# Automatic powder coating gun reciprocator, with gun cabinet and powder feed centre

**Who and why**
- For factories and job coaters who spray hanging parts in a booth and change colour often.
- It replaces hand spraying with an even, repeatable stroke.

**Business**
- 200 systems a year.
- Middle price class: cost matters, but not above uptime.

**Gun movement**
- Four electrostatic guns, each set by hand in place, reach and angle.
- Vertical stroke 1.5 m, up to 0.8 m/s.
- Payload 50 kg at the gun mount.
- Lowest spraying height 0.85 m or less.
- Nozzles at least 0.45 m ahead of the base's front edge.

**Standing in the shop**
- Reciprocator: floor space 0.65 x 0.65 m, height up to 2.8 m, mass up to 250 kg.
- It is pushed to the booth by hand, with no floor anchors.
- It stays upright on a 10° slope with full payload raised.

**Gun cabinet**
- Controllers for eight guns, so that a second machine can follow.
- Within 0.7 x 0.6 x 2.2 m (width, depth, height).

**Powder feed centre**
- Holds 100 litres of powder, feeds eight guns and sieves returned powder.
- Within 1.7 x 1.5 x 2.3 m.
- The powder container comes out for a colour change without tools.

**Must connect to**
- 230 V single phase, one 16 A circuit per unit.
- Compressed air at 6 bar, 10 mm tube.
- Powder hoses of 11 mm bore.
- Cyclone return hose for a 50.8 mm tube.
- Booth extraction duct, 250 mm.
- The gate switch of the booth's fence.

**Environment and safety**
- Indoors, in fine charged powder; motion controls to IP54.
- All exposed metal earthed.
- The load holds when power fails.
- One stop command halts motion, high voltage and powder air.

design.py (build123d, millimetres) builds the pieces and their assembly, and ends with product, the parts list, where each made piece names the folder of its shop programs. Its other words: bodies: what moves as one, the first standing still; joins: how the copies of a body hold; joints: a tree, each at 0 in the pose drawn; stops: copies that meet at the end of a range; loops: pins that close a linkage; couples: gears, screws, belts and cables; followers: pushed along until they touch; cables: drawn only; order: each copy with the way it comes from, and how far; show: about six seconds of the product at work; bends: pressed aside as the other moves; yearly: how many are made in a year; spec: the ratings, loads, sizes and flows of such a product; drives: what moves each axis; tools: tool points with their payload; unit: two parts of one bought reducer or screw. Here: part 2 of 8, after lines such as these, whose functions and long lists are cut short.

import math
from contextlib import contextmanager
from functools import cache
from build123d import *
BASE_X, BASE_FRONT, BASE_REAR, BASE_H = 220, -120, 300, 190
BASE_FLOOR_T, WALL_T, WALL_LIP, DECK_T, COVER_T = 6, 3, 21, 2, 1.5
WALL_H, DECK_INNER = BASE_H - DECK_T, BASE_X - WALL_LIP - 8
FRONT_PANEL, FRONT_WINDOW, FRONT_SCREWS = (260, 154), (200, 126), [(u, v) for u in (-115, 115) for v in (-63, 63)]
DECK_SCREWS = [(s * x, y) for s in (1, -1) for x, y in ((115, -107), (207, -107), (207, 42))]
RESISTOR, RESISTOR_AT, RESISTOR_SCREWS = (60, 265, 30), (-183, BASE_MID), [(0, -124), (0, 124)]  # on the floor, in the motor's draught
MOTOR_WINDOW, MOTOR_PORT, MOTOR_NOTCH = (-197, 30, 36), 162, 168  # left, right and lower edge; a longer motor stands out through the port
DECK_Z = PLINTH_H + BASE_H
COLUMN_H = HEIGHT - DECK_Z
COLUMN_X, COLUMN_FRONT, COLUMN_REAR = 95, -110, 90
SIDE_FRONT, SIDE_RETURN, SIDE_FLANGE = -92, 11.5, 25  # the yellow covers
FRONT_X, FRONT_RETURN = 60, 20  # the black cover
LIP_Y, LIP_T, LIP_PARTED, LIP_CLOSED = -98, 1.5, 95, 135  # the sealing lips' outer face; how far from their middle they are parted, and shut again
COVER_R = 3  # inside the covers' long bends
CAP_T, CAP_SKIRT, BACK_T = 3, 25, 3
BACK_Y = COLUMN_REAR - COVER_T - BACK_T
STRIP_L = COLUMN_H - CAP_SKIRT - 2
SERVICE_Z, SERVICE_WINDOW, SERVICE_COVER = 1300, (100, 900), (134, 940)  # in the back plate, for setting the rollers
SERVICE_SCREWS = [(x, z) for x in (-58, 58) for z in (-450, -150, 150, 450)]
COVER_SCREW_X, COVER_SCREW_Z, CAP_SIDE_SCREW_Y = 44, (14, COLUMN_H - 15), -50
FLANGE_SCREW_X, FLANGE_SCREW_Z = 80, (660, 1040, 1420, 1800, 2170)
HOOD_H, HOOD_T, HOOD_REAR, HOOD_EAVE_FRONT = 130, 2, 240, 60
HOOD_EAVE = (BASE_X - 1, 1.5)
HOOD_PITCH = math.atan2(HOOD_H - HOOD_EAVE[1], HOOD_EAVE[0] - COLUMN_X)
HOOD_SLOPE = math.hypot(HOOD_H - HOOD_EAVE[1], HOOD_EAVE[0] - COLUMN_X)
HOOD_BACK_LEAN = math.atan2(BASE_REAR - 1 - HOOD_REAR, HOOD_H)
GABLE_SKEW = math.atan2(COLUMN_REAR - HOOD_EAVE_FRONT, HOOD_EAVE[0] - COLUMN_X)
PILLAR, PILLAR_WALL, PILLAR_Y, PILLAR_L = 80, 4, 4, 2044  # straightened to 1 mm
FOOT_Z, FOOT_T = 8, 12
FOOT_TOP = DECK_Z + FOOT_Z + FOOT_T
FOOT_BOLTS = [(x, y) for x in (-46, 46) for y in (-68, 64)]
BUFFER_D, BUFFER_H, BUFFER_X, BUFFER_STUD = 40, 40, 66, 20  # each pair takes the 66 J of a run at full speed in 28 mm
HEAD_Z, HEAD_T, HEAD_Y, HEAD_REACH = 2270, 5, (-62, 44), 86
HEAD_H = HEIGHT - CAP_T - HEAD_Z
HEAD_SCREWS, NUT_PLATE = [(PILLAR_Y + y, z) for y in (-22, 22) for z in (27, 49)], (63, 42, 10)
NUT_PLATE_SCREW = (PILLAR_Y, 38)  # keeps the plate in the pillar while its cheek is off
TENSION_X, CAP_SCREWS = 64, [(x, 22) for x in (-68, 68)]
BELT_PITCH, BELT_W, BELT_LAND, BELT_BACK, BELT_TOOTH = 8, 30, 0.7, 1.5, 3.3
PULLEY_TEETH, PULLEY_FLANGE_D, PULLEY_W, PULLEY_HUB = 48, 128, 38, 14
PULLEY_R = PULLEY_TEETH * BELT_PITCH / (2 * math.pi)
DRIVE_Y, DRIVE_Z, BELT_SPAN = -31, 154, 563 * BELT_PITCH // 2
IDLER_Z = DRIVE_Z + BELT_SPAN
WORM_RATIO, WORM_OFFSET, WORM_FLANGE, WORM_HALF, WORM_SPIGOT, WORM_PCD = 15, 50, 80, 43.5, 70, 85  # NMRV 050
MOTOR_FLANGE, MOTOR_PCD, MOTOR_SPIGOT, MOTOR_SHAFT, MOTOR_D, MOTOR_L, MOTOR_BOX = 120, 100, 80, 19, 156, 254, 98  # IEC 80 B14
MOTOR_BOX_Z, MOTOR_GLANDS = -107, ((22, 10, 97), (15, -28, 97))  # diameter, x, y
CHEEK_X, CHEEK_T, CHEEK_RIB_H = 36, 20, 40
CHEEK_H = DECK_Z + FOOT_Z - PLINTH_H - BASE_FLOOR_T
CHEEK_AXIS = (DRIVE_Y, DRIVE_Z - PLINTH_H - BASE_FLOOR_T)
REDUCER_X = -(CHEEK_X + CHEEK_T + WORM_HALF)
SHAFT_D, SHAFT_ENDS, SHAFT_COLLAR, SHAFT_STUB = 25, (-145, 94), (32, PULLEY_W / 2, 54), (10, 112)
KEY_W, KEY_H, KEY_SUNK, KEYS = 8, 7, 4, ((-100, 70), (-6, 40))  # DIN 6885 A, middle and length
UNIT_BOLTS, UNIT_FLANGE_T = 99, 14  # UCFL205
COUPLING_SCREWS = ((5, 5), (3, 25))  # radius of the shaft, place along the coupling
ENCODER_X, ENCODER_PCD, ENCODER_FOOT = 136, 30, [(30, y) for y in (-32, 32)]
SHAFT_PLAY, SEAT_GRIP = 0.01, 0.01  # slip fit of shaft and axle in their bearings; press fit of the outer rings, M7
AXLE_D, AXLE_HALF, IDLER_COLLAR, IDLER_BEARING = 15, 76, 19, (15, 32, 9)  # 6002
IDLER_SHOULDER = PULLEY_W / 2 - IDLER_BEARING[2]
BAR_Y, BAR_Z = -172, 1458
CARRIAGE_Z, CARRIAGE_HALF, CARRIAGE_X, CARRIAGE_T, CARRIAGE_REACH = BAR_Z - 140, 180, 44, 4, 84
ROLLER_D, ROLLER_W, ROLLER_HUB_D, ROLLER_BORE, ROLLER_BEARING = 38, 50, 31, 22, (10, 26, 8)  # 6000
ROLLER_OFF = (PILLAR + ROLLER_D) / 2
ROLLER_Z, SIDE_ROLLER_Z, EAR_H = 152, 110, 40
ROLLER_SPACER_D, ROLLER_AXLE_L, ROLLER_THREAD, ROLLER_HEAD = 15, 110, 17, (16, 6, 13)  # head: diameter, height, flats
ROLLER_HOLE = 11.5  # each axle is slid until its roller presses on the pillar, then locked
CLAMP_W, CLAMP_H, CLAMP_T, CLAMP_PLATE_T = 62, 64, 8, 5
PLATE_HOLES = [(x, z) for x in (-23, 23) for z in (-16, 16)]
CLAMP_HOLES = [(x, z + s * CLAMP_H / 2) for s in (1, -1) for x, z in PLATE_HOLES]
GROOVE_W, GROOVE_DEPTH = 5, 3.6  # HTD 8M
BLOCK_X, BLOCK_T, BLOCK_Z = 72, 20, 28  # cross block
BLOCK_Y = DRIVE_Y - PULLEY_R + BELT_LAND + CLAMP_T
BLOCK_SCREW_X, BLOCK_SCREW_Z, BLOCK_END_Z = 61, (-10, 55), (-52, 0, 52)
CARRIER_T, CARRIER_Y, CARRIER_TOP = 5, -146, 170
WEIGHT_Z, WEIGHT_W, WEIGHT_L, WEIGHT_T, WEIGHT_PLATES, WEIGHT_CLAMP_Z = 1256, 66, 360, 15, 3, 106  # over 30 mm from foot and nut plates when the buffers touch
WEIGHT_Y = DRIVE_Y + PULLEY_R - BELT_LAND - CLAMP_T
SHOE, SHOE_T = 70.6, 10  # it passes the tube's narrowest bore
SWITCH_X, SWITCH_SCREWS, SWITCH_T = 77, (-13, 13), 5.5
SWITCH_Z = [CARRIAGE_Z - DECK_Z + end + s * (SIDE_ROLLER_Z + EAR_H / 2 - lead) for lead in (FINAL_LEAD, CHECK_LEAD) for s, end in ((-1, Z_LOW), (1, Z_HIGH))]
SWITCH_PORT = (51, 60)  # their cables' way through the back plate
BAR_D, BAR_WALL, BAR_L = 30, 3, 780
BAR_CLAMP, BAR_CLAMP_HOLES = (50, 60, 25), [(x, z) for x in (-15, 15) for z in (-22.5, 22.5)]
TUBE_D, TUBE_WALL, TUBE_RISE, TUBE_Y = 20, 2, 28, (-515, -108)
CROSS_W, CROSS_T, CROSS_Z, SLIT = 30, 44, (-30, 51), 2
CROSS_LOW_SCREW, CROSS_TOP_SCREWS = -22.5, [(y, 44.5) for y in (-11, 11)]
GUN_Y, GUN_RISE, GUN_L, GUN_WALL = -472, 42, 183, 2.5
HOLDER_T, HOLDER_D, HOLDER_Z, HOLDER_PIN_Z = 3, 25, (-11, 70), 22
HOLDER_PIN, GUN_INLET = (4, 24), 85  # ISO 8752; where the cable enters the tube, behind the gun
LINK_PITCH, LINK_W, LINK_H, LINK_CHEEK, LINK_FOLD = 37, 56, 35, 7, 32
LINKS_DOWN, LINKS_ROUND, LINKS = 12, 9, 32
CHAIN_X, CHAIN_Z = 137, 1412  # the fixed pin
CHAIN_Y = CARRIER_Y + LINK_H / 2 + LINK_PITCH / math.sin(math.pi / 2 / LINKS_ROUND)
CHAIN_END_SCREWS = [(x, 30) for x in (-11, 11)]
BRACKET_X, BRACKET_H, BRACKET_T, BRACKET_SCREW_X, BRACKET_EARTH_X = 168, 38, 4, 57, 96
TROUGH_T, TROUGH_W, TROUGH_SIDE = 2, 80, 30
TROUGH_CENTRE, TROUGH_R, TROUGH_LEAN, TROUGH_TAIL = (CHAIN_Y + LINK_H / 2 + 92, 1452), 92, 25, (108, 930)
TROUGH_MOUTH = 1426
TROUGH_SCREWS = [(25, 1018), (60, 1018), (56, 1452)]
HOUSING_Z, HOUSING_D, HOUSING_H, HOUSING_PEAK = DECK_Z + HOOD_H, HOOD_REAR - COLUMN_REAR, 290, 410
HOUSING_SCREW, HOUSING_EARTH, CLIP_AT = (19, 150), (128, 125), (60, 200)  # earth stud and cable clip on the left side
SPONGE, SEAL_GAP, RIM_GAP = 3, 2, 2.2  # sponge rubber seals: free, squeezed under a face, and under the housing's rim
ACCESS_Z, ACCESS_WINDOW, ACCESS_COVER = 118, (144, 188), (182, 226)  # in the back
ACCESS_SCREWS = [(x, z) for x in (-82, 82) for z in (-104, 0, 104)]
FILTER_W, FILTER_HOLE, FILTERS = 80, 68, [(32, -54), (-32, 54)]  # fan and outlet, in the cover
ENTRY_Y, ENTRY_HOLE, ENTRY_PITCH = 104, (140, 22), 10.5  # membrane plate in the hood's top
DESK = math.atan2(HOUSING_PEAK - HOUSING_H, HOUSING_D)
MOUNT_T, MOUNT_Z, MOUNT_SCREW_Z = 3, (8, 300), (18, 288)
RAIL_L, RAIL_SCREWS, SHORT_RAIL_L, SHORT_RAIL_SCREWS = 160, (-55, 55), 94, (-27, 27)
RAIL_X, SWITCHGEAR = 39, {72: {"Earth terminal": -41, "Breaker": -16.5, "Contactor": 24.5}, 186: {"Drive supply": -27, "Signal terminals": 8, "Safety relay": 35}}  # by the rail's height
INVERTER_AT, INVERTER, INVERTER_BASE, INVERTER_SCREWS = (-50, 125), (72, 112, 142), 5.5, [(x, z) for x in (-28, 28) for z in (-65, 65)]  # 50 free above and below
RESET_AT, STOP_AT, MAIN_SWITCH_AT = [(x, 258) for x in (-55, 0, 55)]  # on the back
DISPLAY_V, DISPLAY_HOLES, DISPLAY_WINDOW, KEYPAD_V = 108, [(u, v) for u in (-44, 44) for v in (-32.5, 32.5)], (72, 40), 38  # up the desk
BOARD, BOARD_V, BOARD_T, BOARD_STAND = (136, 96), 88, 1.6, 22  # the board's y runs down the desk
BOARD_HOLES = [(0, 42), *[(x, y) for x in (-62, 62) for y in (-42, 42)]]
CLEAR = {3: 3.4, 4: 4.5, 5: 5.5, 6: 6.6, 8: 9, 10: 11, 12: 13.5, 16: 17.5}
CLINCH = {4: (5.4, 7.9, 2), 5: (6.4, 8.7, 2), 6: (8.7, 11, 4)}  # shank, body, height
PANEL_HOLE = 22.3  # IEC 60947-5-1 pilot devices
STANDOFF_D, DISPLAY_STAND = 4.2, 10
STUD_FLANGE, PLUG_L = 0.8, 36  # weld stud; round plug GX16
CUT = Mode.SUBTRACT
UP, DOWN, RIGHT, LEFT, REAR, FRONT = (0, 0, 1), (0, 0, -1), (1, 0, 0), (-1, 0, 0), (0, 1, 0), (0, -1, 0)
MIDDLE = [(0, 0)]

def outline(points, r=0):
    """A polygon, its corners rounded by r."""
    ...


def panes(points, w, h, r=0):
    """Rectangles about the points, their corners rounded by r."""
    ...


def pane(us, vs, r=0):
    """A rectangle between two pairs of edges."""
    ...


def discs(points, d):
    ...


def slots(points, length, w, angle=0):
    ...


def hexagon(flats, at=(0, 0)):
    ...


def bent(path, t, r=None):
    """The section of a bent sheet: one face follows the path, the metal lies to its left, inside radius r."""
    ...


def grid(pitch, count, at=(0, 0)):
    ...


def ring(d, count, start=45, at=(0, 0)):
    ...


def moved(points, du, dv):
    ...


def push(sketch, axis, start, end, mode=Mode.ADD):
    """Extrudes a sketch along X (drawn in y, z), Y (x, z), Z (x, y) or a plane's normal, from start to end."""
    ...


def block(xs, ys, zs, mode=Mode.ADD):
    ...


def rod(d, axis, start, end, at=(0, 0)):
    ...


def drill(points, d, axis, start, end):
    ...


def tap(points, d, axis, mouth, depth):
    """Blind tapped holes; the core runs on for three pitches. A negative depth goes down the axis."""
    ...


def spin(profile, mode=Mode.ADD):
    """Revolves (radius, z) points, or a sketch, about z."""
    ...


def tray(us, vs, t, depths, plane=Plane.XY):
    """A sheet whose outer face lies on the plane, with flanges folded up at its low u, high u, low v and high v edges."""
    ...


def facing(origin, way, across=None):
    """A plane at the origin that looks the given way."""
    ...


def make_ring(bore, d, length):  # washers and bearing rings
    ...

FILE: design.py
def make_front_panel():
    with BuildPart() as panel:
        push(panes(MIDDLE, *FRONT_PANEL, 3), "Z", 0, COVER_T)
        drill(FRONT_SCREWS, CLEAR[5], "Z", 0, COVER_T)
    return panel.part


def drive_cheek():
    """One of the two thick plates that carry pillar and drive; its tail stiffens the floor."""
    front, rear = BASE_FRONT + WALL_T, BASE_REAR - WALL_T
    push(outline([(front, 0), (rear, 0), (rear, 20), (84, CHEEK_RIB_H), (84, CHEEK_H), (-96, CHEEK_H), (-96, CHEEK_RIB_H), (front, 20)]), "X", 0, CHEEK_T)
    tap([(CHEEK_T / 2, y) for _, y in FOOT_BOLTS[:2]], 12, "Z", CHEEK_H, -22)


def make_reducer_cheek():
    with BuildPart() as cheek:
        drive_cheek()
        push(pane((DRIVE_Y + WORM_FLANGE - 18, 120), (CHEEK_AXIS[1] + 2, CHEEK_AXIS[1] + 94), 10), "X", 0, CHEEK_T, CUT)  # clears the motor's flange
        drill([CHEEK_AXIS], WORM_SPIGOT, "X", 0, CHEEK_T)
        drill(ring(WORM_PCD, 4, at=CHEEK_AXIS), CLEAR[8], "X", 0, CHEEK_T)
    return cheek.part


def make_bearing_cheek():
    with BuildPart() as cheek:
        drive_cheek()
        drill([CHEEK_AXIS], 40, "X", 0, CHEEK_T)
        drill(ring(WORM_PCD, 4, at=CHEEK_AXIS), 16, "X", 0, CHEEK_T)  # the driver's way to the reducer's screws
        drill(ring(UNIT_BOLTS, 2, 0, CHEEK_AXIS), 12, "X", 0, CHEEK_T)
    return cheek.part


def make_deck():  # the right one; the left is the same piece turned over
    x, y = COLUMN_X + 0.5, COLUMN_REAR + 0.5
    with BuildPart() as deck:
        push(outline([(x, BASE_FRONT), (BASE_X, BASE_FRONT), (BASE_X, BASE_REAR), (DECK_INNER, BASE_REAR), (DECK_INNER, y), (x, y)]), "Z", -DECK_T, 0)
        drill(DECK_SCREWS[:3], CLEAR[5], "Z", -DECK_T, 0)
    return deck.part


def make_hood():
    skew, lean = COLUMN_REAR - HOOD_EAVE_FRONT, BASE_REAR - 1 - HOOD_REAR
    with BuildPart() as hood:
        push(bent([HOOD_EAVE, (COLUMN_X, HOOD_H), (-COLUMN_X, HOOD_H), (-HOOD_EAVE[0], HOOD_EAVE[1])], HOOD_T), "Y", COLUMN_REAR + 0.5, HOOD_REAR)
        for s in (1, -1):  # the shoulders widen toward the eaves
            slope = facing((s * COLUMN_X, 0, HOOD_H), (s * math.sin(HOOD_PITCH), 0, math.cos(HOOD_PITCH)), (s * math.cos(HOOD_PITCH), 0, -math.sin(HOOD_PITCH)))
            push(outline([(3, s * (COLUMN_REAR + 0.5)), (HOOD_SLOPE, s * (COLUMN_REAR - skew)), (HOOD_SLOPE, s * (HOOD_REAR + lean)), (3, s * HOOD_REAR)]), slope, -HOOD_T, 0)
        push(panes([(0, COLUMN_REAR + ENTRY_Y)], *ENTRY_HOLE, 4), "Z", HOOD_H - HOOD_T, HOOD_H, CUT)
    return hood.part


def make_hood_back():
    top, foot, rise = COLUMN_X - 0.8, HOOD_EAVE[0] - 2.3, (HOOD_H - HOOD_T) / math.cos(HOOD_BACK_LEAN)
    with BuildPart() as back:
        push(outline([(-foot, 0.9), (foot, 0.9), (top, rise), (-top, rise)]), "Z", -HOOD_T, 0)
        drill([(-REDUCER_X, DRIVE_Z + WORM_OFFSET - DECK_Z)], MOTOR_NOTCH, "Z", -HOOD_T, 0)
    return back.part


def make_hood_gable():
    reach = (HOOD_EAVE[0] - COLUMN_X - 2.85) / math.cos(GABLE_SKEW)
    with BuildPart() as gable:
        push(outline([(0, 0), (reach, 0), (0, (HOOD_EAVE[0] - COLUMN_X - 2.85) * math.tan(HOOD_PITCH))]), "Y", -HOOD_T / 2, HOOD_T / 2)
    return gable.part


# ================================================================ Drive
def make_motor_housing():  # the shaft points to +z, the terminal box to +y
    fins, cowl = -46, 62 - MOTOR_L
    with BuildPart() as housing:
        with BuildSketch(Plane.XY.offset(fins - 18)):
            Circle(68)
            with PolarLocations(70, 30):
                Rectangle(15.8, 3)
        extrude(amount=cowl - fins + 18)
        spin([(0, fins - 18), (75, fins - 18), (75, fins), (MOTOR_FLANGE / 2, fins), (MOTOR_FLANGE / 2, 0), (MOTOR_SPIGOT / 2, 0), (MOTOR_SPIGOT / 2, 3), (0, 3)])
        push(panes([(0, MOTOR_BOX_Z)], MOTOR_BOX, MOTOR_BOX, 6), "Y", 60, 116)
        push(panes([(0, MOTOR_BOX_Z)], MOTOR_BOX + 4, MOTOR_BOX + 4, 8), "Y", 116, 124)
        for d, x, y in MOTOR_GLANDS:  # for the winding and the brake
            rod(d, "Z", MOTOR_BOX_Z, MOTOR_BOX_Z - MOTOR_BOX / 2 - 20, (x, y))
        drill(ring(MOTOR_PCD, 4), 6, "Z", -12, 0)
        drill(MIDDLE, MOTOR_SHAFT + 0.1, "Z", cowl, 3)
    return housing.part


def make_motor_cowl():
    with BuildPart() as cowl:
        spin([(0, -MOTOR_L), (70, -MOTOR_L), (MOTOR_D / 2, 8 - MOTOR_L), (MOTOR_D / 2, 62 - MOTOR_L), (MOTOR_D / 2 - 2, 62 - MOTOR_L), (MOTOR_D / 2 - 2, 9 - MOTOR_L), (69, 2 - MOTOR_L), (0, 2 - MOTOR_L)])
        push(panes([p for p in grid((14, 14), (8, 8)) if math.hypot(*p) < 56], 10, 10), "Z", -MOTOR_L, 2 - MOTOR_L, CUT)
    return cowl.part


def make_motor_shaft():
    with BuildPart() as shaft:
        rod(MOTOR_SHAFT, "Z", 16 - MOTOR_L, 40)
        block((-12, 0), (-3, 3), (5, 35))  # key
        with BuildSketch(Plane.XY.offset(20 - MOTOR_L)):  # fan
            Circle(16)
            with PolarLocations(35, 7):
                Rectangle(44, 3)
        extrude(amount=25)
    return shaft.part


def make_reducer_housing():  # the output lies along x, the worm along y above it
    with BuildPart() as housing:
        push(pane((-60, 60), (-60, 84), 10), "X", -26, 26)
        rod(100, "X", -WORM_HALF, WORM_HALF)
        rod(WORM_SPIGOT, "X", -WORM_HALF - 2.5, WORM_HALF + 2.5)
        block((-42, 42), (-50, 50), (-60, -53))  # foot
        rod(56, "Y", 60, WORM_FLANGE - 8, (0, WORM_OFFSET))
        rod(MOTOR_FLANGE, "Y", WORM_FLANGE - 8, WORM_FLANGE, (0, WORM_OFFSET))
        drill([(0, WORM_OFFSET)], MOTOR_SPIGOT, "Y", WORM_FLANGE - 4, WORM_FLANGE)
        drill(ring(MOTOR_PCD, 4, at=(0, WORM_OFFSET)), CLEAR[6], "Y", WORM_FLANGE - 8, WORM_FLANGE)
        drill(MIDDLE, 84, "X", -15, 15)  # oil room
        drill(MIDDLE, 40.1, "X", -50, 50)
        drill([(0, WORM_OFFSET)], 30.1, "Y", -50, WORM_FLANGE)
        drill([(0, WORM_OFFSET)], 42.1, "Y", 43.9, 56.1)
        for s in (1, -1):
            drill(ring(WORM_PCD, 4), 8, "X", s * WORM_HALF, s * (WORM_HALF - 14))
        push(hexagon(14, (0, -30)), "Z", 84, 92)  # breather
    return housing.part


def make_worm():
    with BuildPart() as worm:
        rod(23, "Y", -40, 34)
        rod(30, "Y", -49.8, -40)
        rod(30, "Y", 34, WORM_FLANGE - 4)
        rod(42, "Y", 44, 56)  # its thrust bearing
        drill(MIDDLE, MOTOR_SHAFT, "Y", WORM_FLANGE - 42, WORM_FLANGE)
        block((-3, 3), (WORM_FLANGE - 42, WORM_FLANGE), (0, 12.3), CUT)
    return worm.part


def keyway(start, end):
    drill(MIDDLE, SHAFT_D, "X", start, end)
    block((start, end), (-KEY_W / 2, KEY_W / 2), (0, SHAFT_D / 2 + 3.3), CUT)


def make_worm_wheel():
    with BuildPart() as wheel:
        rod(40, "X", -46, 46)
        rod(76, "X", -14.8, 14.8)
        keyway(-46, 46)
    return wheel.part


def make_drive_shaft():  # along z, keyways toward +y
    r, (low, high), (collar, a, b), (stub, end) = (SHAFT_D - SHAFT_PLAY) / 2, SHAFT_ENDS, SHAFT_COLLAR, SHAFT_STUB
    with BuildPart() as shaft:
        spin([(0, low), (r - 1, low), (r, low + 1), (r, a), (collar / 2, a), (collar / 2, b), (r, b), (r, high - 1), (r - 1, high), (stub / 2, high), (stub / 2, end - 0.5), (stub / 2 - 0.5, end), (0, end)])
        for middle, length in KEYS:
            push(slots([(0, middle)], length, KEY_W, 90), "Y", SHAFT_D / 2 - KEY_SUNK, SHAFT_D, CUT)
    return shaft.part


def pulley_rim():
    with BuildSketch() as teeth:
        Circle(PULLEY_R - BELT_LAND)
        with PolarLocations(PULLEY_R - BELT_LAND, PULLEY_TEETH, 180 / PULLEY_TEETH):
            SlotOverall(2 * GROOVE_DEPTH, GROOVE_W + 0.3, mode=CUT)
    push(teeth.sketch, "X", -PULLEY_W / 2, PULLEY_W / 2)
    for s in (1, -1):
        rod(PULLEY_FLANGE_D, "X", s * (PULLEY_W / 2 - 1.5), s * PULLEY_W / 2)


def make_drive_pulley():
    with BuildPart() as pulley:
        pulley_rim()
        rod(46, "X", -PULLEY_W / 2 - PULLEY_HUB, -PULLEY_W / 2)
        keyway(-40, 40)
        drill([(-PULLEY_W / 2 - PULLEY_HUB / 2, 0)], 6, "Y", 0, -30)
    return pulley.part


def make_idler_pulley():
    with BuildPart() as pulley:
        pulley_rim()
        drill(MIDDLE, 28, "X", -20, 20)
        for s in (1, -1):
            drill(MIDDLE, IDLER_BEARING[1] - SEAT_GRIP, "X", s * IDLER_SHOULDER, s * PULLEY_W / 2)
    return pulley.part


def belt_point(s, out):
    """The point that lies s along the pitch line, up the front run from the drive pulley, and so far outside it."""
    half = BELT_SPAN + math.pi * PULLEY_R
    side, s = (1, s) if s < half else (-1, s - half)
    a = max(s - BELT_SPAN, 0) / PULLEY_R
    y, z = -(PULLEY_R + out) * math.cos(a), min(s, BELT_SPAN) - BELT_SPAN / 2 + (PULLEY_R + out) * math.sin(a)
    return side * y, side * z + BELT_SPAN / 2


def make_belt():  # open; its ends meet in the carriage's clamp
    tooth = [(-2.4, -BELT_LAND), (-1.1, -BELT_LAND - BELT_TOOTH), (1.1, -BELT_LAND - BELT_TOOTH), (2.4, -BELT_LAND)]
    inside = [belt_point((k + 0.5) * BELT_PITCH + u, out) for k in range(2 * BELT_SPAN // BELT_PITCH + PULLEY_TEETH) for u, out in tooth]
    back = slots([(0, BELT_SPAN / 2)], BELT_SPAN + 2 * (PULLEY_R + BELT_BACK), 2 * (PULLEY_R + BELT_BACK), 90)
    with BuildPart() as belt:
        extrude(Plane.YZ.offset(-BELT_W / 2) * Face(back.face().outer_wire(), [Wire.make_polygon(inside)]), amount=BELT_W, dir=RIGHT, clean=False)
    return belt.part


def make_bearing_housing():  # UCFL205, on z = 0
    with BuildPart() as housing:
        with BuildSketch():
            Circle(34)
            with Locations(*ring(UNIT_BOLTS, 2, 0)):
                Circle(15.5)
            Polygon((-55, 14.4), (-12, 31.7), (12, 31.7), (55, 14.4), (55, -14.4), (12, -31.7), (-12, -31.7), (-55, -14.4), align=None)
        extrude(amount=UNIT_FLANGE_T)
        rod(66, "Z", 0, 27)
        drill(ring(UNIT_BOLTS, 2, 0), 16, "Z", 0, UNIT_FLANGE_T)
        drill(MIDDLE, 33.8, "Z", 0, 27)
        drill(MIDDLE, 40.2, "Z", 11.9, 20.1)
    return housing.part


def make_bearing_insert():
    with BuildPart() as insert:
        spin([(SHAFT_D / 2, 1.7), (16.85, 1.7), (16.85, 12), (20, 12), (20, 20), (16.85, 20), (16.85, 35.8), (SHAFT_D / 2, 35.8)])
        drill([(0, 31.5)], 6, "Y", 0, 20)
    return insert.part


def make_encoder_bracket():
    axis = CHEEK_AXIS[1]
    with BuildPart() as bracket:
        push(bent([(0, axis + 26), (0, 0), (44, 0)], 3), "Y", -42, 42)
        drill([(0, axis)], 20.3, "X", 0, 3)
        drill(ring(ENCODER_PCD, 3, 90, (0, axis)), CLEAR[3], "X", 0, 3)
        push(slots(ENCODER_FOOT, 9, CLEAR[5]), "Z", 0, 3, CUT)
    return bracket.part


def make_encoder():  # the shaft points to -z
    with BuildPart() as encoder:
        spin([(3.05, -5), (10, -5), (10, 0), (20, 0), (20, 37), (18, 39), (0, 39), (0, 20), (6, 20), (6, 10), (3.05, 10)])
        drill(ring(ENCODER_PCD, 3, 90), 3, "Z", 0, 7)
    return encoder.part


def make_encoder_shaft():
    with BuildPart() as shaft:
        spin([(0, -21), (3, -21), (3, 10.1), (5.9, 10.1), (5.9, 19.9), (0, 19.9)])
    return shaft.part


def make_coupling():
    with BuildPart() as coupling:
        spin([(5, 0), (12.5, 0), (12.5, 10), (10, 10), (10, 20), (12.5, 20), (12.5, 30), (3, 30), (3, 19), (5, 19)])
        drill([(0, z) for _, z in COUPLING_SCREWS], 4, "Y", 0, 13)
    return coupling.part


# ================================================================ Pillar and head
def make_pillar():
    with BuildPart() as pillar:
        push(panes(MIDDLE, PILLAR, PILLAR, 2 * PILLAR_WALL), "Z", 0, PILLAR_L)
        push(panes(MIDDLE, PILLAR - 2 * PILLAR_WALL, PILLAR - 2 * PILLAR_WALL, PILLAR_WALL), "Z", 0, PILLAR_L, CUT)
        drill(moved(HEAD_SCREWS, -PILLAR_Y, HEAD_Z - FOOT_TOP), CLEAR[8], "X", -PILLAR, PILLAR)
        drill(moved([NUT_PLATE_SCREW], -PILLAR_Y, HEAD_Z - FOOT_TOP), CLEAR[5], "X", -PILLAR, PILLAR)
    return pillar.part


def make_nut_plate():  # inside the pillar, for a head cheek's screws
    w, h, t = NUT_PLATE
    with BuildPart() as plate:
        push(panes([NUT_PLATE_SCREW], w, h, 3), "X", -t / 2, t / 2)
        drill(HEAD_SCREWS, 8, "X", -t, t)
        drill([NUT_PLATE_SCREW], 5, "X", -t, t)
    return plate.part


def make_pillar_foot():
    x, tongue, front = COLUMN_X - COVER_T - 0.5, FRONT_X - 5, COLUMN_FRONT + COVER_T
    half = [(tongue, front), (tongue, SIDE_FRONT + 4), (x, SIDE_FRONT + 4), (x, BACK_Y - 14), (x - 14, BACK_Y)]  # the cut corners pass cables
    with BuildPart() as foot:
        push(outline([*half, *[(-u, v) for u, v in half[::-1]]]), "Z", 0, FOOT_T)
        push(panes([(0, DRIVE_Y + s * (PULLEY_R - 3)) for s in (1, -1)], BELT_W + 12, 16, 4), "Z", 0, FOOT_T, CUT)
        drill(FOOT_BOLTS, CLEAR[12], "Z", 0, FOOT_T)
        drill([(s * BUFFER_X, PILLAR_Y) for s in (1, -1)], 8, "Z", 0, FOOT_T)
        for y, depth in ((front, 11), (BACK_Y, -11)):
            tap([(s * COVER_SCREW_X, FOOT_T / 2) for s in (1, -1)], 5, "Y", y, depth)
    return foot.part


def make_right_head_cheek():
    x = PILLAR / 2
    with BuildPart() as cheek:
        push(bent([(HEAD_REACH, HEAD_H), (x, HEAD_H), (x, 0), (HEAD_REACH, 0)], HEAD_T), "Y", *HEAD_Y)
        drill(HEAD_SCREWS, CLEAR[8], "X", x, x + HEAD_T)
        drill([NUT_PLATE_SCREW], 12, "X", x, x + HEAD_T)
        push(slots([(DRIVE_Y, IDLER_Z - HEAD_Z + 5)], AXLE_D + 22, AXLE_D + 0.3, 90), "X", x, x + HEAD_T, CUT)  # the idler slides up to tension the belt
        drill([(BUFFER_X, PILLAR_Y)], CLEAR[8], "Z", 0, HEAD_T)
        drill([(TENSION_X, DRIVE_Y)], CLEAR[8], "Z", HEAD_H - HEAD_T, HEAD_H)
        drill(CAP_SCREWS[1:], 6, "Z", HEAD_H - HEAD_T, HEAD_H)
    return cheek.part


def make_left_head_cheek():
    return mirror(make_right_head_cheek(), Plane.YZ)


def make_idler_axle():  # along z
    r, a, b = (AXLE_D - SHAFT_PLAY) / 2, IDLER_SHOULDER, AXLE_HALF
    with BuildPart() as axle:
        spin([(0, -b), (r - 0.8, -b), (r, 0.8 - b), (r, -a), (IDLER_COLLAR / 2, -a), (IDLER_COLLAR / 2, a), (r, a), (r, b - 0.8), (r - 0.8, b), (0, b)])
        drill([(0, s * TENSION_X) for s in (1, -1)], 8, "Y", -AXLE_D, AXLE_D)
    return axle.part


def make_idler_spacer():
    return make_ring(AXLE_D + 0.5, IDLER_COLLAR, PILLAR / 2 - PULLEY_W / 2 - 0.3)


# ================================================================ Carriage
def make_carriage_cheek():
    """One half of the carriage."""
    x, t, wide = CARRIAGE_X, CARRIAGE_T, ROLLER_OFF + 15
    ear, flange = (SIDE_ROLLER_Z - EAR_H / 2, SIDE_ROLLER_Z + EAR_H / 2), BLOCK_Y + BLOCK_T - PILLAR_Y
    with BuildPart() as cheek:
        push(bent([(CARRIAGE_REACH, CARRIAGE_HALF), (x, CARRIAGE_HALF), (x, -CARRIAGE_HALF), (CARRIAGE_REACH, -CARRIAGE_HALF)], t), "Y", -34, 34)  # the ends meet the buffers
        push(bent([(x, x - t), (x, flange), (BLOCK_X - 1, flange)], t), "Z", t - ear[0] + 16, ear[0] - t - 16)  # flange for the cross block
        push(pane((t - x, x - t), (-ear[1] - t, ear[1] + t)), "X", x, x + t)
        for s in (1, -1):
            push(bent([(CARRIAGE_REACH, x + t), (x, x + t), (x, -x - t), (CARRIAGE_REACH, -x - t)], t), "Z", s * ear[0], s * ear[1])  # ears for a side roller
            push(pane((-wide, wide), (s * (ear[1] + t), s * (CARRIAGE_HALF - 2 * t - 2)), 4), "X", x, x + t)
            push(panes([(0, s * SIDE_ROLLER_Z)], ROLLER_W + 4, 34, 3), "X", x, x + t, CUT)
            drill([(y, s * ROLLER_Z) for y in (-ROLLER_OFF, ROLLER_OFF)], ROLLER_HOLE, "X", x, x + t)
            drill([(ROLLER_OFF, s * SIDE_ROLLER_Z)], ROLLER_HOLE, "Y", -x - t, x + t)
            drill([(BLOCK_SCREW_X, s * z) for z in BLOCK_SCREW_Z], CLEAR[8], "Y", flange, flange + t)
    return cheek.part


def make_roller_hub():
    r, seat, d, w = ROLLER_HUB_D / 2, ROLLER_W / 2, ROLLER_BEARING[1] - SEAT_GRIP, ROLLER_BEARING[2]
    half = [(r, seat), (d / 2 + 0.4, seat), (d / 2, seat - 0.4), (d / 2, seat - w), (ROLLER_BORE / 2, seat - w)]
    with BuildPart() as hub:
        spin([*half, *[(u, -v) for u, v in half[::-1]]])
    return hub.part


def make_roller_tyre():
    r, w = ROLLER_D / 2, ROLLER_W / 2 - 1
    with BuildPart() as tyre:
        spin([(ROLLER_HUB_D / 2, -w), (r - 1, -w), (r, 1 - w), (r, w - 1), (r - 1, w), (ROLLER_HUB_D / 2, w)])
    return tyre.part


def make_roller_axle():
    r, (head, h, flats) = ROLLER_BEARING[0] / 2, ROLLER_HEAD
    with BuildPart() as axle:
        spin([(0, -ROLLER_AXLE_L), (r - 1, -ROLLER_AXLE_L), (r, 1 - ROLLER_AXLE_L), (r, 0), (head / 2, 0), (head / 2, h), (0, h)])
        push(panes([(s * (flats / 2 + 2), 0) for s in (1, -1)], 4, head), "Z", 1.5, h, CUT)
    return axle.part


def make_roller_sleeve():  # between the bearings' inner rings
    return make_ring(10.2, ROLLER_SPACER_D, ROLLER_W - 2 * ROLLER_BEARING[2])


def make_roller_spacer():
    return make_ring(10.2, ROLLER_SPACER_D, CARRIAGE_X - ROLLER_W / 2)


def make_cross_block():  # its front face is y = 0
    with BuildPart() as cross:
        block((-BLOCK_X, BLOCK_X), (0, BLOCK_T), (-CLAMP_H, CLAMP_H))
        drill(CLAMP_HOLES, 6, "Y", 0, BLOCK_T)
        drill([(s * BLOCK_SCREW_X, z - BLOCK_Z) for s in (1, -1) for z in BLOCK_SCREW_Z], 8, "Y", 0, BLOCK_T)
        for s in (1, -1):
            tap([(BLOCK_T / 2, z) for z in BLOCK_END_Z], 8, "X", s * BLOCK_X, -s * 18)
    return cross.part


def make_belt_clamp():  # the grooves look to +z
    with BuildPart() as clamp:
        push(panes(MIDDLE, CLAMP_W, 2 * CLAMP_H), "Z", -CLAMP_T, 0)
        push(slots(grid((BELT_PITCH, 0), (2 * CLAMP_H // BELT_PITCH, 1)), 2 * GROOVE_DEPTH, GROOVE_W, 90), "X", -CLAMP_W / 2, CLAMP_W / 2, CUT)
        drill(CLAMP_HOLES, CLEAR[6], "Z", -CLAMP_T, 0)
    return clamp.part


def belt_plate(hole):
    with BuildPart() as plate:
        push(panes(MIDDLE, CLAMP_W, CLAMP_H - 1, 3), "Z", 0, CLAMP_PLATE_T)
        drill(PLATE_HOLES, hole, "Z", 0, CLAMP_PLATE_T)
    return plate.part


def make_belt_plate():
    return belt_plate(CLEAR[6])


def make_tapped_belt_plate():
    return belt_plate(6)


def make_weight_plate():
    with BuildPart() as plate:
        push(panes(MIDDLE, WEIGHT_W, WEIGHT_L, 3), "Y", -WEIGHT_T / 2, WEIGHT_T / 2)
        drill(moved(CLAMP_HOLES, 0, WEIGHT_CLAMP_Z), CLEAR[6], "Y", -WEIGHT_T, WEIGHT_T)
        for s in (1, -1):
            tap(MIDDLE, 6, "Z", s * WEIGHT_L / 2, -s * 13)
    return plate.part


def make_weight_shoe():  # slides in the pillar
    belt = DRIVE_Y + PULLEY_R - PILLAR_Y
    with BuildPart() as shoe:
        push(panes(MIDDLE, SHOE, SHOE, 8), "Z", -SHOE_T / 2, SHOE_T / 2)
        push(pane((-BELT_W / 2 - 3, BELT_W / 2 + 3), (belt - 7, SHOE), 3), "Z", -SHOE_T, SHOE_T, CUT)
        drill([(0, WEIGHT_Y - PILLAR_Y - k * WEIGHT_T) for k in (0.5, WEIGHT_PLATES - 0.5)], CLEAR[6], "Z", -SHOE_T, SHOE_T)
    return shoe.part


def make_carrier():
    """Reaches round the black cover, through the two slots."""
    x, rear = BLOCK_X + CARRIER_T, BLOCK_Y + BLOCK_T
    with BuildPart() as carrier:
        push(bent([(-x, rear), (-x, CARRIER_Y), (x, CARRIER_Y), (x, rear)], CARRIER_T), "Z", BLOCK_Z - CLAMP_H, CARRIER_TOP)
        push(outline([(rear + 1, BLOCK_Z + CLAMP_H), (rear + 1, CARRIER_TOP + 1), (CARRIER_Y + 34, CARRIER_TOP + 1), (rear - 22, BLOCK_Z + CLAMP_H)]), "X", -x, x, CUT)
        drill([(BLOCK_Y + BLOCK_T / 2, BLOCK_Z + z) for z in BLOCK_END_Z], CLEAR[8], "X", -x, x)
        drill(moved(BAR_CLAMP_HOLES, 0, BAR_Z - CARRIAGE_Z), CLEAR[6], "Y", CARRIER_Y, CARRIER_Y + CARRIER_T)
        drill([(s * BRACKET_SCREW_X, BRACKET_Z - CARRIAGE_Z) for s in (1, -1)], CLEAR[8], "Y", CARRIER_Y, CARRIER_Y + CARRIER_T)
    return carrier.part


def make_limit_switch():  # it looks to +z
    with BuildPart() as switch:
        push(panes(MIDDLE, 16, 38, 2), "Z", 0, SWITCH_T)
        push(panes(MIDDLE, 16, 17, 2), "Z", SWITCH_T, BACK_Y - PILLAR_Y - CARRIAGE_X - CARRIAGE_T - 2.5)
        drill([(0, v) for v in SWITCH_SCREWS], CLEAR[4], "Z", 0, SWITCH_T)
    return switch.part


# ================================================================ Column covers
def make_back_plate():
    x = COLUMN_X - COVER_T - COVER_R - 0.5
    with BuildPart() as plate:
        push(pane((-x, x), (0, COLUMN_H)), "Y", 0, BACK_T)
        drill([(s * COVER_SCREW_X, z) for s in (1, -1) for z in COVER_SCREW_Z], CLEAR[5], "Y", 0, BACK_T)
        drill([(s * FLANGE_SCREW_X, z) for s in (1, -1) for z in (*FLANGE_SCREW_Z, *(HOOD_H + z for z in MOUNT_SCREW_Z))], 5, "Y", 0, BACK_T)
        drill([(SWITCH_X, z + v) for z in SWITCH_Z for v in SWITCH_SCREWS], 4, "Y", 0, BACK_T)
        drill([SWITCH_PORT], 14, "Y", 0, BACK_T)
        push(panes([(0, SERVICE_Z)], *SERVICE_WINDOW, 10), "Y", 0, BACK_T, CUT)
        drill(moved(SERVICE_SCREWS, 0, SERVICE_Z), 5, "Y", 0, BACK_T)
    return plate.part


def make_service_cover():
    with BuildPart() as cover:
        push(panes(MIDDLE, *SERVICE_COVER, 3), "Z", 0, COVER_T)
        drill(SERVICE_SCREWS, CLEAR[6], "Z", 0, COVER_T)
    return cover.part


def make_right_cover():
    x = COLUMN_X
    with BuildPart() as cover:
        push(bent([(x - SIDE_RETURN, SIDE_FRONT), (x, SIDE_FRONT), (x, COLUMN_REAR), (x - SIDE_FLANGE, COLUMN_REAR)], COVER_T, COVER_R), "Z", 0, COLUMN_H)
        block((0, x), (SIDE_FRONT, SIDE_FRONT + COVER_T + COVER_R), (COLUMN_H - CAP_SKIRT - 1, COLUMN_H), CUT)  # clears the cap
        drill([(CAP_SIDE_SCREW_Y, COVER_SCREW_Z[1])], CLEAR[5], "X", x - COVER_T, x)
        drill(moved(TROUGH_SCREWS, 0, -DECK_Z), CLINCH[6][0], "X", x - COVER_T, x)
        drill([(FLANGE_SCREW_X, z) for z in (*FLANGE_SCREW_Z, *(HOOD_H + z for z in MOUNT_SCREW_Z))], CLEAR[6], "Y", COLUMN_REAR - COVER_T, COLUMN_REAR)
    return cover.part


def make_left_cover():
    return mirror(make_right_cover(), Plane.YZ)


def make_front_cover():
    with BuildPart() as cover:
        push(bent([(-FRONT_X, FRONT_RETURN), (-FRONT_X, 0), (FRONT_X, 0), (FRONT_X, FRONT_RETURN)], COVER_T, COVER_R), "Z", 0, COLUMN_H - CAP_SKIRT - 1)
        push(pane((COVER_T + COVER_R - FRONT_X, FRONT_X - COVER_T - COVER_R), (0, COLUMN_H)), "Y", 0, COVER_T)
        drill([(s * COVER_SCREW_X, z) for s in (1, -1) for z in COVER_SCREW_Z], CLEAR[5], "Y", 0, COVER_T)
    return cover.part


def part_lip(tip, s, y):
    """Where the carrier stands, it has folded the lip's edge forward, toward s * x."""
    side = tip + s * CARRIER_T / 2
    push(outline([(tip, -LIP_CLOSED), (side, -LIP_PARTED), (side, LIP_PARTED), (tip, LIP_CLOSED)]), "Y", y, y + LIP_T, CUT)
    block((side, side + s * LIP_T), (y - CARRIER_T / 2, y), (-LIP_PARTED, LIP_PARTED))


def make_sealing_strip():
    """A channel that grips the black cover's edge, whose outer corner is the origin, and a lip to the middle of the carrier's way."""
    t, tip, y = LIP_T, BLOCK_X + CARRIER_T / 2 - FRONT_X, LIP_Y - COLUMN_FRONT - FRONT_RETURN
    with BuildPart() as strip:
        push(outline([(0, y), (tip, y), (tip, y + t), (t, y + t), (t, t), (-COVER_T - t, t), (-COVER_T - t, y), (-COVER_T, y), (-COVER_T, 0), (0, 0)]), "Z", -STRIP_L / 2, STRIP_L / 2)
        part_lip(tip, -1, y)
    return strip.part


def make_side_strip():
    """The same on a yellow cover's edge: the two lips meet, and the carrier parts them as it passes."""
    t, tip, y, grip = LIP_T, BLOCK_X + CARRIER_T / 2 - COLUMN_X + SIDE_RETURN, LIP_Y - SIDE_FRONT, 6
    channel = [(grip, 0), (0, 0), (0, COVER_T), (grip, COVER_T), (grip, COVER_T + t), (-t, COVER_T + t), (-t, -t)]
    with BuildPart() as strip:
        push(outline([*channel, (grip - t, -t), (grip - t, y + t), (tip, y + t), (tip, y), (grip, y)]), "Z", -STRIP_L / 2, STRIP_L / 2)
        part_lip(tip, 1, y)
    return strip.part


def make_cap():
    x, front = COLUMN_X - COVER_T, COLUMN_FRONT + COVER_T
    z = COVER_SCREW_Z[1] - COLUMN_H
    with BuildPart() as cap:
        tray((-x, x), (-BACK_Y, -front), CAP_T, (CAP_SKIRT,) * 4, facing((0, 0, 0), DOWN))
        drill(CAP_SCREWS, CLEAR[6], "Z", -CAP_T, 0)
        drill([(s * TENSION_X, DRIVE_Y) for s in (1, -1)], 21, "Z", -CAP_T, 0)
        drill([(s * COVER_SCREW_X, z) for s in (1, -1)], 5, "Y", front, BACK_Y)
        drill([(CAP_SIDE_SCREW_Y, z)], 5, "X", -x, x)
    return cap.part

# ================================================================ Rear housing and motion control
DESK_PLANE = facing((0, HOUSING_D, HOUSING_H), (0, math.sin(DESK), math.cos(DESK)), LEFT)  # v runs up the slope
DESK_L = HOUSING_D / math.cos(DESK)


def make_rear_housing():  # the seams beside the desk are filled with sealant
    x, t, gap = COLUMN_X, COVER_T, RIM_GAP
    drop, shoulder, peak = (t + 0.2) / math.cos(DESK), HOUSING_H - 2 * t * math.tan(math.pi / 4 - DESK / 2), gap + t * math.sin(DESK)
    with BuildPart() as housing:
        push(bent([(x, gap), (x, HOUSING_D), (-x, HOUSING_D), (-x, gap)], t), "Z", gap, shoulder - t)
        push(bent([(HOUSING_D, gap), (HOUSING_D, HOUSING_H), (peak, HOUSING_PEAK - peak * math.tan(DESK))], t), "X", 2 * t - x, x - 2 * t)
        push(pane((t + 0.2 - x, x - t - 0.2), (2 * t, DESK_L - peak / math.cos(DESK))), DESK_PLANE, -t, 0)
        for s in (1, -1):  # the sides rise to the slope
            push(outline([(gap, gap), (HOUSING_D - 2 * t - 2, gap), (HOUSING_D - 2 * t - 2, HOUSING_H + (2 * t + 2) * math.tan(DESK) - drop / 2), (gap, HOUSING_PEAK - gap * math.tan(DESK) - drop / 2)]), "X", s * (x - t), s * x)
        drill([HOUSING_SCREW], CLEAR[5], "X", -x, x)
        drill([HOUSING_EARTH], CLEAR[5], "X", -x, 0)
        drill([RESET_AT, STOP_AT, MAIN_SWITCH_AT], PANEL_HOLE, "Y", HOUSING_D - t, HOUSING_D)
        push(panes([(0, ACCESS_Z)], *ACCESS_WINDOW, 6), "Y", HOUSING_D - t, HOUSING_D, CUT)
        drill(moved(ACCESS_SCREWS, 0, ACCESS_Z), CLINCH[4][0], "Y", HOUSING_D - t, HOUSING_D)
        push(panes([(0, DISPLAY_V)], *DISPLAY_WINDOW, 2), DESK_PLANE, -t, 0, CUT)
        push(slots([(0, KEYPAD_V)], 24, 3), DESK_PLANE, -t, 0, CUT)  # the keypad's tail
        drill([*moved(DISPLAY_HOLES, 0, DISPLAY_V), *[(u, BOARD_V - v) for u, v in BOARD_HOLES]], STANDOFF_D, DESK_PLANE, -t, 0)
    return housing.part


def make_housing_seal():  # on column and hood, under the housing's rim
    x, w, bay, r = COLUMN_X, SPONGE, COLUMN_X - SIDE_FLANGE, COVER_R + COVER_T
    with BuildPart() as seal:
        push(pane((-x, x), (0, HOUSING_PEAK)) - pane((w - x, x - w), (w, HOUSING_PEAK - 2 * w)), "Y", 0, SPONGE)
        push(pane((-x, x), (0, HOUSING_D)) - pane((w - x, x - w), (w, HOUSING_D - w)), "Z", 0, SPONGE)
        for heights in ((0, w), (HOUSING_PEAK - 2 * w, HOUSING_PEAK)):  # doubled between the covers' flanges
            block((-bay, bay), (-COVER_T, 0), heights)
        for s in (1, -1):  # and on their round corners
            push(pane((s * (x - w), s * x), (-w, 0)) - discs([(s * (x - r), -r)], 2 * r), "Z", 0, HOUSING_PEAK)
    return seal.part


def make_housing_cover():
    with BuildPart() as cover:
        push(panes(MIDDLE, *ACCESS_COVER, 4), "Z", 0, COVER_T)
        push(panes(FILTERS, FILTER_HOLE, FILTER_HOLE, 1), "Z", 0, COVER_T, CUT)
        drill(ACCESS_SCREWS, CLEAR[4], "Z", 0, COVER_T)
    return cover.part


def make_cover_gasket():
    with BuildPart() as gasket:
        push(panes(MIDDLE, *ACCESS_COVER, 4) - panes(MIDDLE, *ACCESS_WINDOW, 6), "Z", -SPONGE, 0)
        drill(ACCESS_SCREWS, CLEAR[5], "Z", -SPONGE, 0)
    return gasket.part


def make_filter(depth):  # louvres over a filter mat; it snaps into the cover, whose face is z = 0
    w = FILTER_HOLE - 0.2
    with BuildPart() as unit:
        push(panes(MIDDLE, FILTER_W, FILTER_W, 4), "Z", 0, 8)
        push(panes(grid((0, 9), (1, 7)), w - 4, 5), "Z", 3, 8, CUT)
        push(panes(MIDDLE, w, w, 2) - panes(MIDDLE, w - 3, w - 3, 1), "Z", -depth, 0)
        push(panes(grid((w, 0), (2, 1)), 1.2, 16), "Z", -COVER_T - 2, -COVER_T)  # barbs
    return unit.part


def make_display_pane():
    with BuildPart() as window:
        push(panes(MIDDLE, DISPLAY_WINDOW[0] + 36, DISPLAY_WINDOW[1] + 36, 4), "Z", 0, 0.8)
    return window.part


def make_cable_clip():  # the cables pass along y
    with BuildPart() as clip:
        push(pane((-19, 19), (0, 10)) - pane((-16, 16), (2, 8), 2), "Y", -10, 10)
    return clip.part


def make_mounting_plate():
    x = COLUMN_X - COVER_T - 0.2
    with BuildPart() as plate:
        push(bent([(-x, 30), (-x, 0), (x, 0), (x, 30)], MOUNT_T), "Z", *MOUNT_Z)
        drill([(s * FLANGE_SCREW_X, z) for s in (1, -1) for z in MOUNT_SCREW_Z], CLEAR[5], "Y", 0, MOUNT_T)
        drill([*moved(INVERTER_SCREWS, *INVERTER_AT), *[(RAIL_X + u, z) for z in SWITCHGEAR for u in SHORT_RAIL_SCREWS]], 4, "Y", 0, MOUNT_T)
        drill([HOUSING_SCREW], 5, "X", -x, x)
    return plate.part


def make_inverter():  # on z = 0
    w, d, h = INVERTER
    with BuildPart() as inverter:
        push(panes(MIDDLE, w, h, 3), "Z", 0, INVERTER_BASE)
        push(panes(grid((10, 0), (7, 1)), 2, h - 24), "Z", INVERTER_BASE, 34)  # cooling fins
        push(panes(MIDDLE, w, h - 24, 3), "Z", 34, d - 3)
        push(panes([(0, 26)], w - 16, 48, 3), "Z", d - 3, d)  # its own keypad
        drill(INVERTER_SCREWS, CLEAR[4], "Z", 0, INVERTER_BASE)
    return inverter.part


def make_braking_resistor():
    w, length, h = RESISTOR
    with BuildPart() as resistor:
        push(panes(MIDDLE, w, length, 2), "Z", 0, 2)
        push(outline([(-w / 2, 2), (w / 2, 2), (w / 2 - 4, h), (4 - w / 2, h)]), "Y", 18 - length / 2, length / 2 - 18)
        drill(RESISTOR_SCREWS, CLEAR[5], "Z", 0, 2)
    return resistor.part


def make_display():  # 128 x 64 module, its board's face on z = 0
    with BuildPart() as display:
        push(panes(MIDDLE, 93, 70), "Z", -1.6, 0)
        push(panes(MIDDLE, 80, 50), "Z", 0, 7.6)
        drill(DISPLAY_HOLES, 3.2, "Z", -1.6, 0)
    return display.part


def make_keypad():
    with BuildPart() as keypad:
        push(panes(MIDDLE, 108, 52, 4), "Z", 0, 0.8)
        push(panes(grid((24, 22), (4, 2)), 17, 15, 3), "Z", 0.8, 1.4)
    return keypad.part


def make_control_board():
    with BuildPart() as board:
        push(panes(MIDDLE, *BOARD), "Z", 0, BOARD_T)
        drill(BOARD_HOLES, 3.2, "Z", 0, BOARD_T)
    return board.part


def make_round_socket():  # GX16
    with BuildPart() as socket:
        spin([(0, -14), (8, -14), (8, 0), (9.5, 0), (9.5, 2), (8, 2), (8, 8), (6, 8), (6, 1), (0, 1)])
    return socket.part


def make_round_plug():  # as it sits on its socket
    with BuildPart() as plug:
        spin([(0, 2), (5.9, 2), (5.9, 8), (8, 8), (8, 3), (9.5, 3), (9.5, 12), (7.5, 12), (7.5, PLUG_L - 4), (5, PLUG_L), (0, PLUG_L)])
    return plug.part


def make_socket_cap():  # as it sits on its socket
    with BuildPart() as cap:
        spin([(0, 8), (8, 8), (8, 3), (9.5, 3), (9.5, 10), (0, 10)])
    return cap.part


def make_earth_lug():
    with BuildPart() as lug:
        rod(10, "Z", 0, 1)
        block((0, 12), (-2.5, 2.5), (0, 1))
        rod(4.5, "X", 9, 20, (0, 2.25))
        drill(MIDDLE, 5.3, "Z", 0, 1)
    return lug.part


# ================================================================ Hose troughs and cable chains
def trough_band(inner, outer, mouth=TROUGH_MOUTH):
    """The hook that the hoses follow, between two distances from the face on which they lie."""
    centre, lean = Vector(*TROUGH_CENTRE), math.radians(TROUGH_LEAN)
    out, down, knee_r = Vector(math.cos(lean), -math.sin(lean)), Vector(-math.sin(lean), -math.cos(lean)), TROUGH_SIDE + 30
    run = (centre.X + (TROUGH_R + knee_r) * out.X - TROUGH_TAIL[0] - knee_r) / -down.X
    knee = centre + out * (TROUGH_R + knee_r) + down * run
    with BuildSketch() as band:
        with BuildLine():
            for k in (inner, outer):
                r, q = TROUGH_R + k, knee_r - k
                Line((centre.X - r, mouth), centre - Vector(r, 0))
                ThreePointArc(centre - Vector(r, 0), centre + Vector(0, r), centre + out * r)
                Line(centre + out * r, knee - out * q)
                RadiusArc(knee - out * q, knee - Vector(q, 0), -q)
                Line(knee - Vector(q, 0), (knee.X - q, TROUGH_TAIL[1]))
            Line((centre.X - TROUGH_R - inner, mouth), (centre.X - TROUGH_R - outer, mouth))
            Line((TROUGH_TAIL[0] + inner, TROUGH_TAIL[1]), (TROUGH_TAIL[0] + outer, TROUGH_TAIL[1]))
        make_face()
    return Pos(-centre) * band.sketch


def make_trough_floor():
    with BuildPart() as floor:
        push(trough_band(-TROUGH_T, 0), "X", -TROUGH_W / 2, TROUGH_W / 2)
        drill(moved(CHAIN_END_SCREWS, 0, CHAIN_Z - TROUGH_CENTRE[1]), CLEAR[5], "Y", -TROUGH_R, TROUGH_T - TROUGH_R)
    return floor.part


def make_trough_outer_side():
    with BuildPart() as side:
        push(trough_band(-TROUGH_T - 3, TROUGH_SIDE - 2), "X", -TROUGH_T / 2, TROUGH_T / 2)
    return side.part


def make_trough_inner_side():
    screws = moved(TROUGH_SCREWS, -TROUGH_CENTRE[0], -TROUGH_CENTRE[1])
    with BuildPart() as side:
        push(trough_band(-TROUGH_T - 3, TROUGH_SIDE - 2), "X", -TROUGH_T / 2, TROUGH_T / 2)
        for (y, z), end in ((screws[0], TROUGH_TAIL[0] - TROUGH_CENTRE[0] + 12), (screws[2], -TROUGH_R - 10)):  # tabs on the column
            push(pane((y - 15, end), (z - 15, z + 15), 3), "X", -TROUGH_T / 2, TROUGH_T / 2)
        drill(screws, CLEAR[6], "X", -TROUGH_T, TROUGH_T)
    return side.part


def link_cheeks(section, pin=None, eye=None):
    """The two cheeks of a chain link: lapped halves, with a pin on the inner lap and an eye in the outer one."""
    a, c, lap = LINK_W / 2 - LINK_CHEEK, LINK_W / 2, 23
    b = (a + c) / 2
    for s in (1, -1):
        push(outline(section), "X", s * a, s * c)
        push(discs([p for p in (pin, eye) if p], lap), "X", s * a, s * c)
        if pin:
            drill([pin], lap + 0.6, "X", s * (b - 0.1), s * c)
            rod(8, "X", s * a, s * c, pin)
        if eye:
            drill([eye], lap + 0.6, "X", s * a, s * (b + 0.1))
            drill([eye], 8.2, "X", s * a, s * c)


def make_chain_link():
    """It runs along y from its pin to its eye and folds toward -z; the square shoulders stop it from bending back."""
    h, gap = LINK_H / 2, 0.2
    fold = h * math.tan(math.radians(LINK_FOLD / 2)) + gap
    with BuildPart() as link:
        link_cheeks([(gap, h), (LINK_PITCH - gap, h), (LINK_PITCH - gap, 0), (LINK_PITCH - fold, -h), (fold, -h), (gap, 0)], (0, 0), (LINK_PITCH, 0))
        push(panes([(LINK_PITCH / 2, s * (h - 1.5)) for s in (1, -1)], 13, 3), "X", LINK_CHEEK - LINK_W / 2, LINK_W / 2 - LINK_CHEEK)
    return link.part


def chain_end(s):
    """A swivelling end piece that runs from its pivot toward s * y, with a foot on the chain's outer side."""
    h = LINK_H / 2
    with BuildPart() as end:
        link_cheeks([(s * 6, 0), (s * 14, h), (s * 42, h), (s * 42, h - 8), (s * 14, -h)], *[(0, 0), None][::s])
        block((LINK_CHEEK - LINK_W / 2, LINK_W / 2 - LINK_CHEEK), (s * 18, s * 42), (h - 6, h))
        drill([(x, s * v) for x, v in CHAIN_END_SCREWS], CLEAR[5], "Z", 0, h)
    return end.part


def make_chain_fixed_end():
    return chain_end(-1)


def make_chain_moving_end():
    return chain_end(1)


def headings(shift=0):
    """How far each link has turned from hanging straight down, when the bend has rolled on by so many links."""
    return [min(max((k + 0.5 - LINKS_DOWN + shift) * 180 / LINKS_ROUND, 0), 180) for k in range(LINKS)]


CHAIN_PINS = [(CHAIN_Y - LINK_PITCH * sum(math.sin(math.radians(h)) for h in headings()[:k]), CHAIN_Z - LINK_PITCH * sum(math.cos(math.radians(h)) for h in headings()[:k])) for k in range(LINKS + 1)]
BRACKET_Z = round(CHAIN_PINS[-1][1]) + CHAIN_END_SCREWS[0][1]


def make_chain_bracket():
    with BuildPart() as bracket:
        push(panes(MIDDLE, 2 * BRACKET_X, BRACKET_H, 3), "Z", 0, BRACKET_T)
        drill([(s * BRACKET_SCREW_X, 0) for s in (1, -1)], CLEAR[8], "Z", 0, BRACKET_T)
        drill([(BRACKET_EARTH_X, 0), (-BRACKET_EARTH_X, 0), *[(s * CHAIN_X + x, 0) for s in (1, -1) for x, _ in CHAIN_END_SCREWS]], CLEAR[5], "Z", 0, BRACKET_T)
    return bracket.part


# ================================================================ Gun bar and guns
def make_gun_bar():
    return make_ring(BAR_D - 2 * BAR_WALL, BAR_D, BAR_L)


def make_bar_clamp():  # one half; z = 0 is its back, the bar lies along x
    w, h, t = BAR_CLAMP
    with BuildPart() as half:
        push(panes(MIDDLE, w, h), "Z", 0, t)
        drill([(0, t + SLIT / 2)], BAR_D, "X", -w / 2, w / 2)
        drill(BAR_CLAMP_HOLES, CLEAR[6], "Z", 0, t)
        tap([(0, t / 2)], 5, "Y", -h / 2, 9)  # for the earth lead
    return half.part


def make_cross_clamp():  # the bar lies along x, the gun's tube along y
    x, y = CROSS_W / 2, CROSS_T / 2
    with BuildPart() as clamp:
        block((-x, x), (-y, y), CROSS_Z)
        drill(MIDDLE, BAR_D, "X", -x, x)
        drill([(0, TUBE_RISE)], TUBE_D, "Y", -y, y)
        block((-x, x), (-SLIT / 2, SLIT / 2), (CROSS_Z[0], 0), CUT)
        block((-SLIT / 2, SLIT / 2), (-y, y), (TUBE_RISE, CROSS_Z[1]), CUT)
        drill([(0, CROSS_LOW_SCREW)], CLEAR[6], "Y", -y, 0)
        drill([(0, CROSS_LOW_SCREW)], 6, "Y", 0, y)
        drill(CROSS_TOP_SCREWS, CLEAR[5], "X", 0, x)
        drill(CROSS_TOP_SCREWS, 5, "X", -x, 0)
    return clamp.part


def make_gun_tube():  # z = 0 is the gun's end
    holder = GUN_Y - TUBE_Y[0]
    with BuildPart() as tube:
        spin(pane((TUBE_D / 2 - TUBE_WALL, TUBE_D / 2), (TUBE_Y[0] - TUBE_Y[1], 0)))
        drill([(0, HOLDER_PIN_Z - holder)], HOLDER_PIN[0], "X", -TUBE_D, TUBE_D)
        drill([(0, -holder - GUN_INLET)], 10, "Y", 0, TUBE_D)  # the gun's cable goes in
    return tube.part
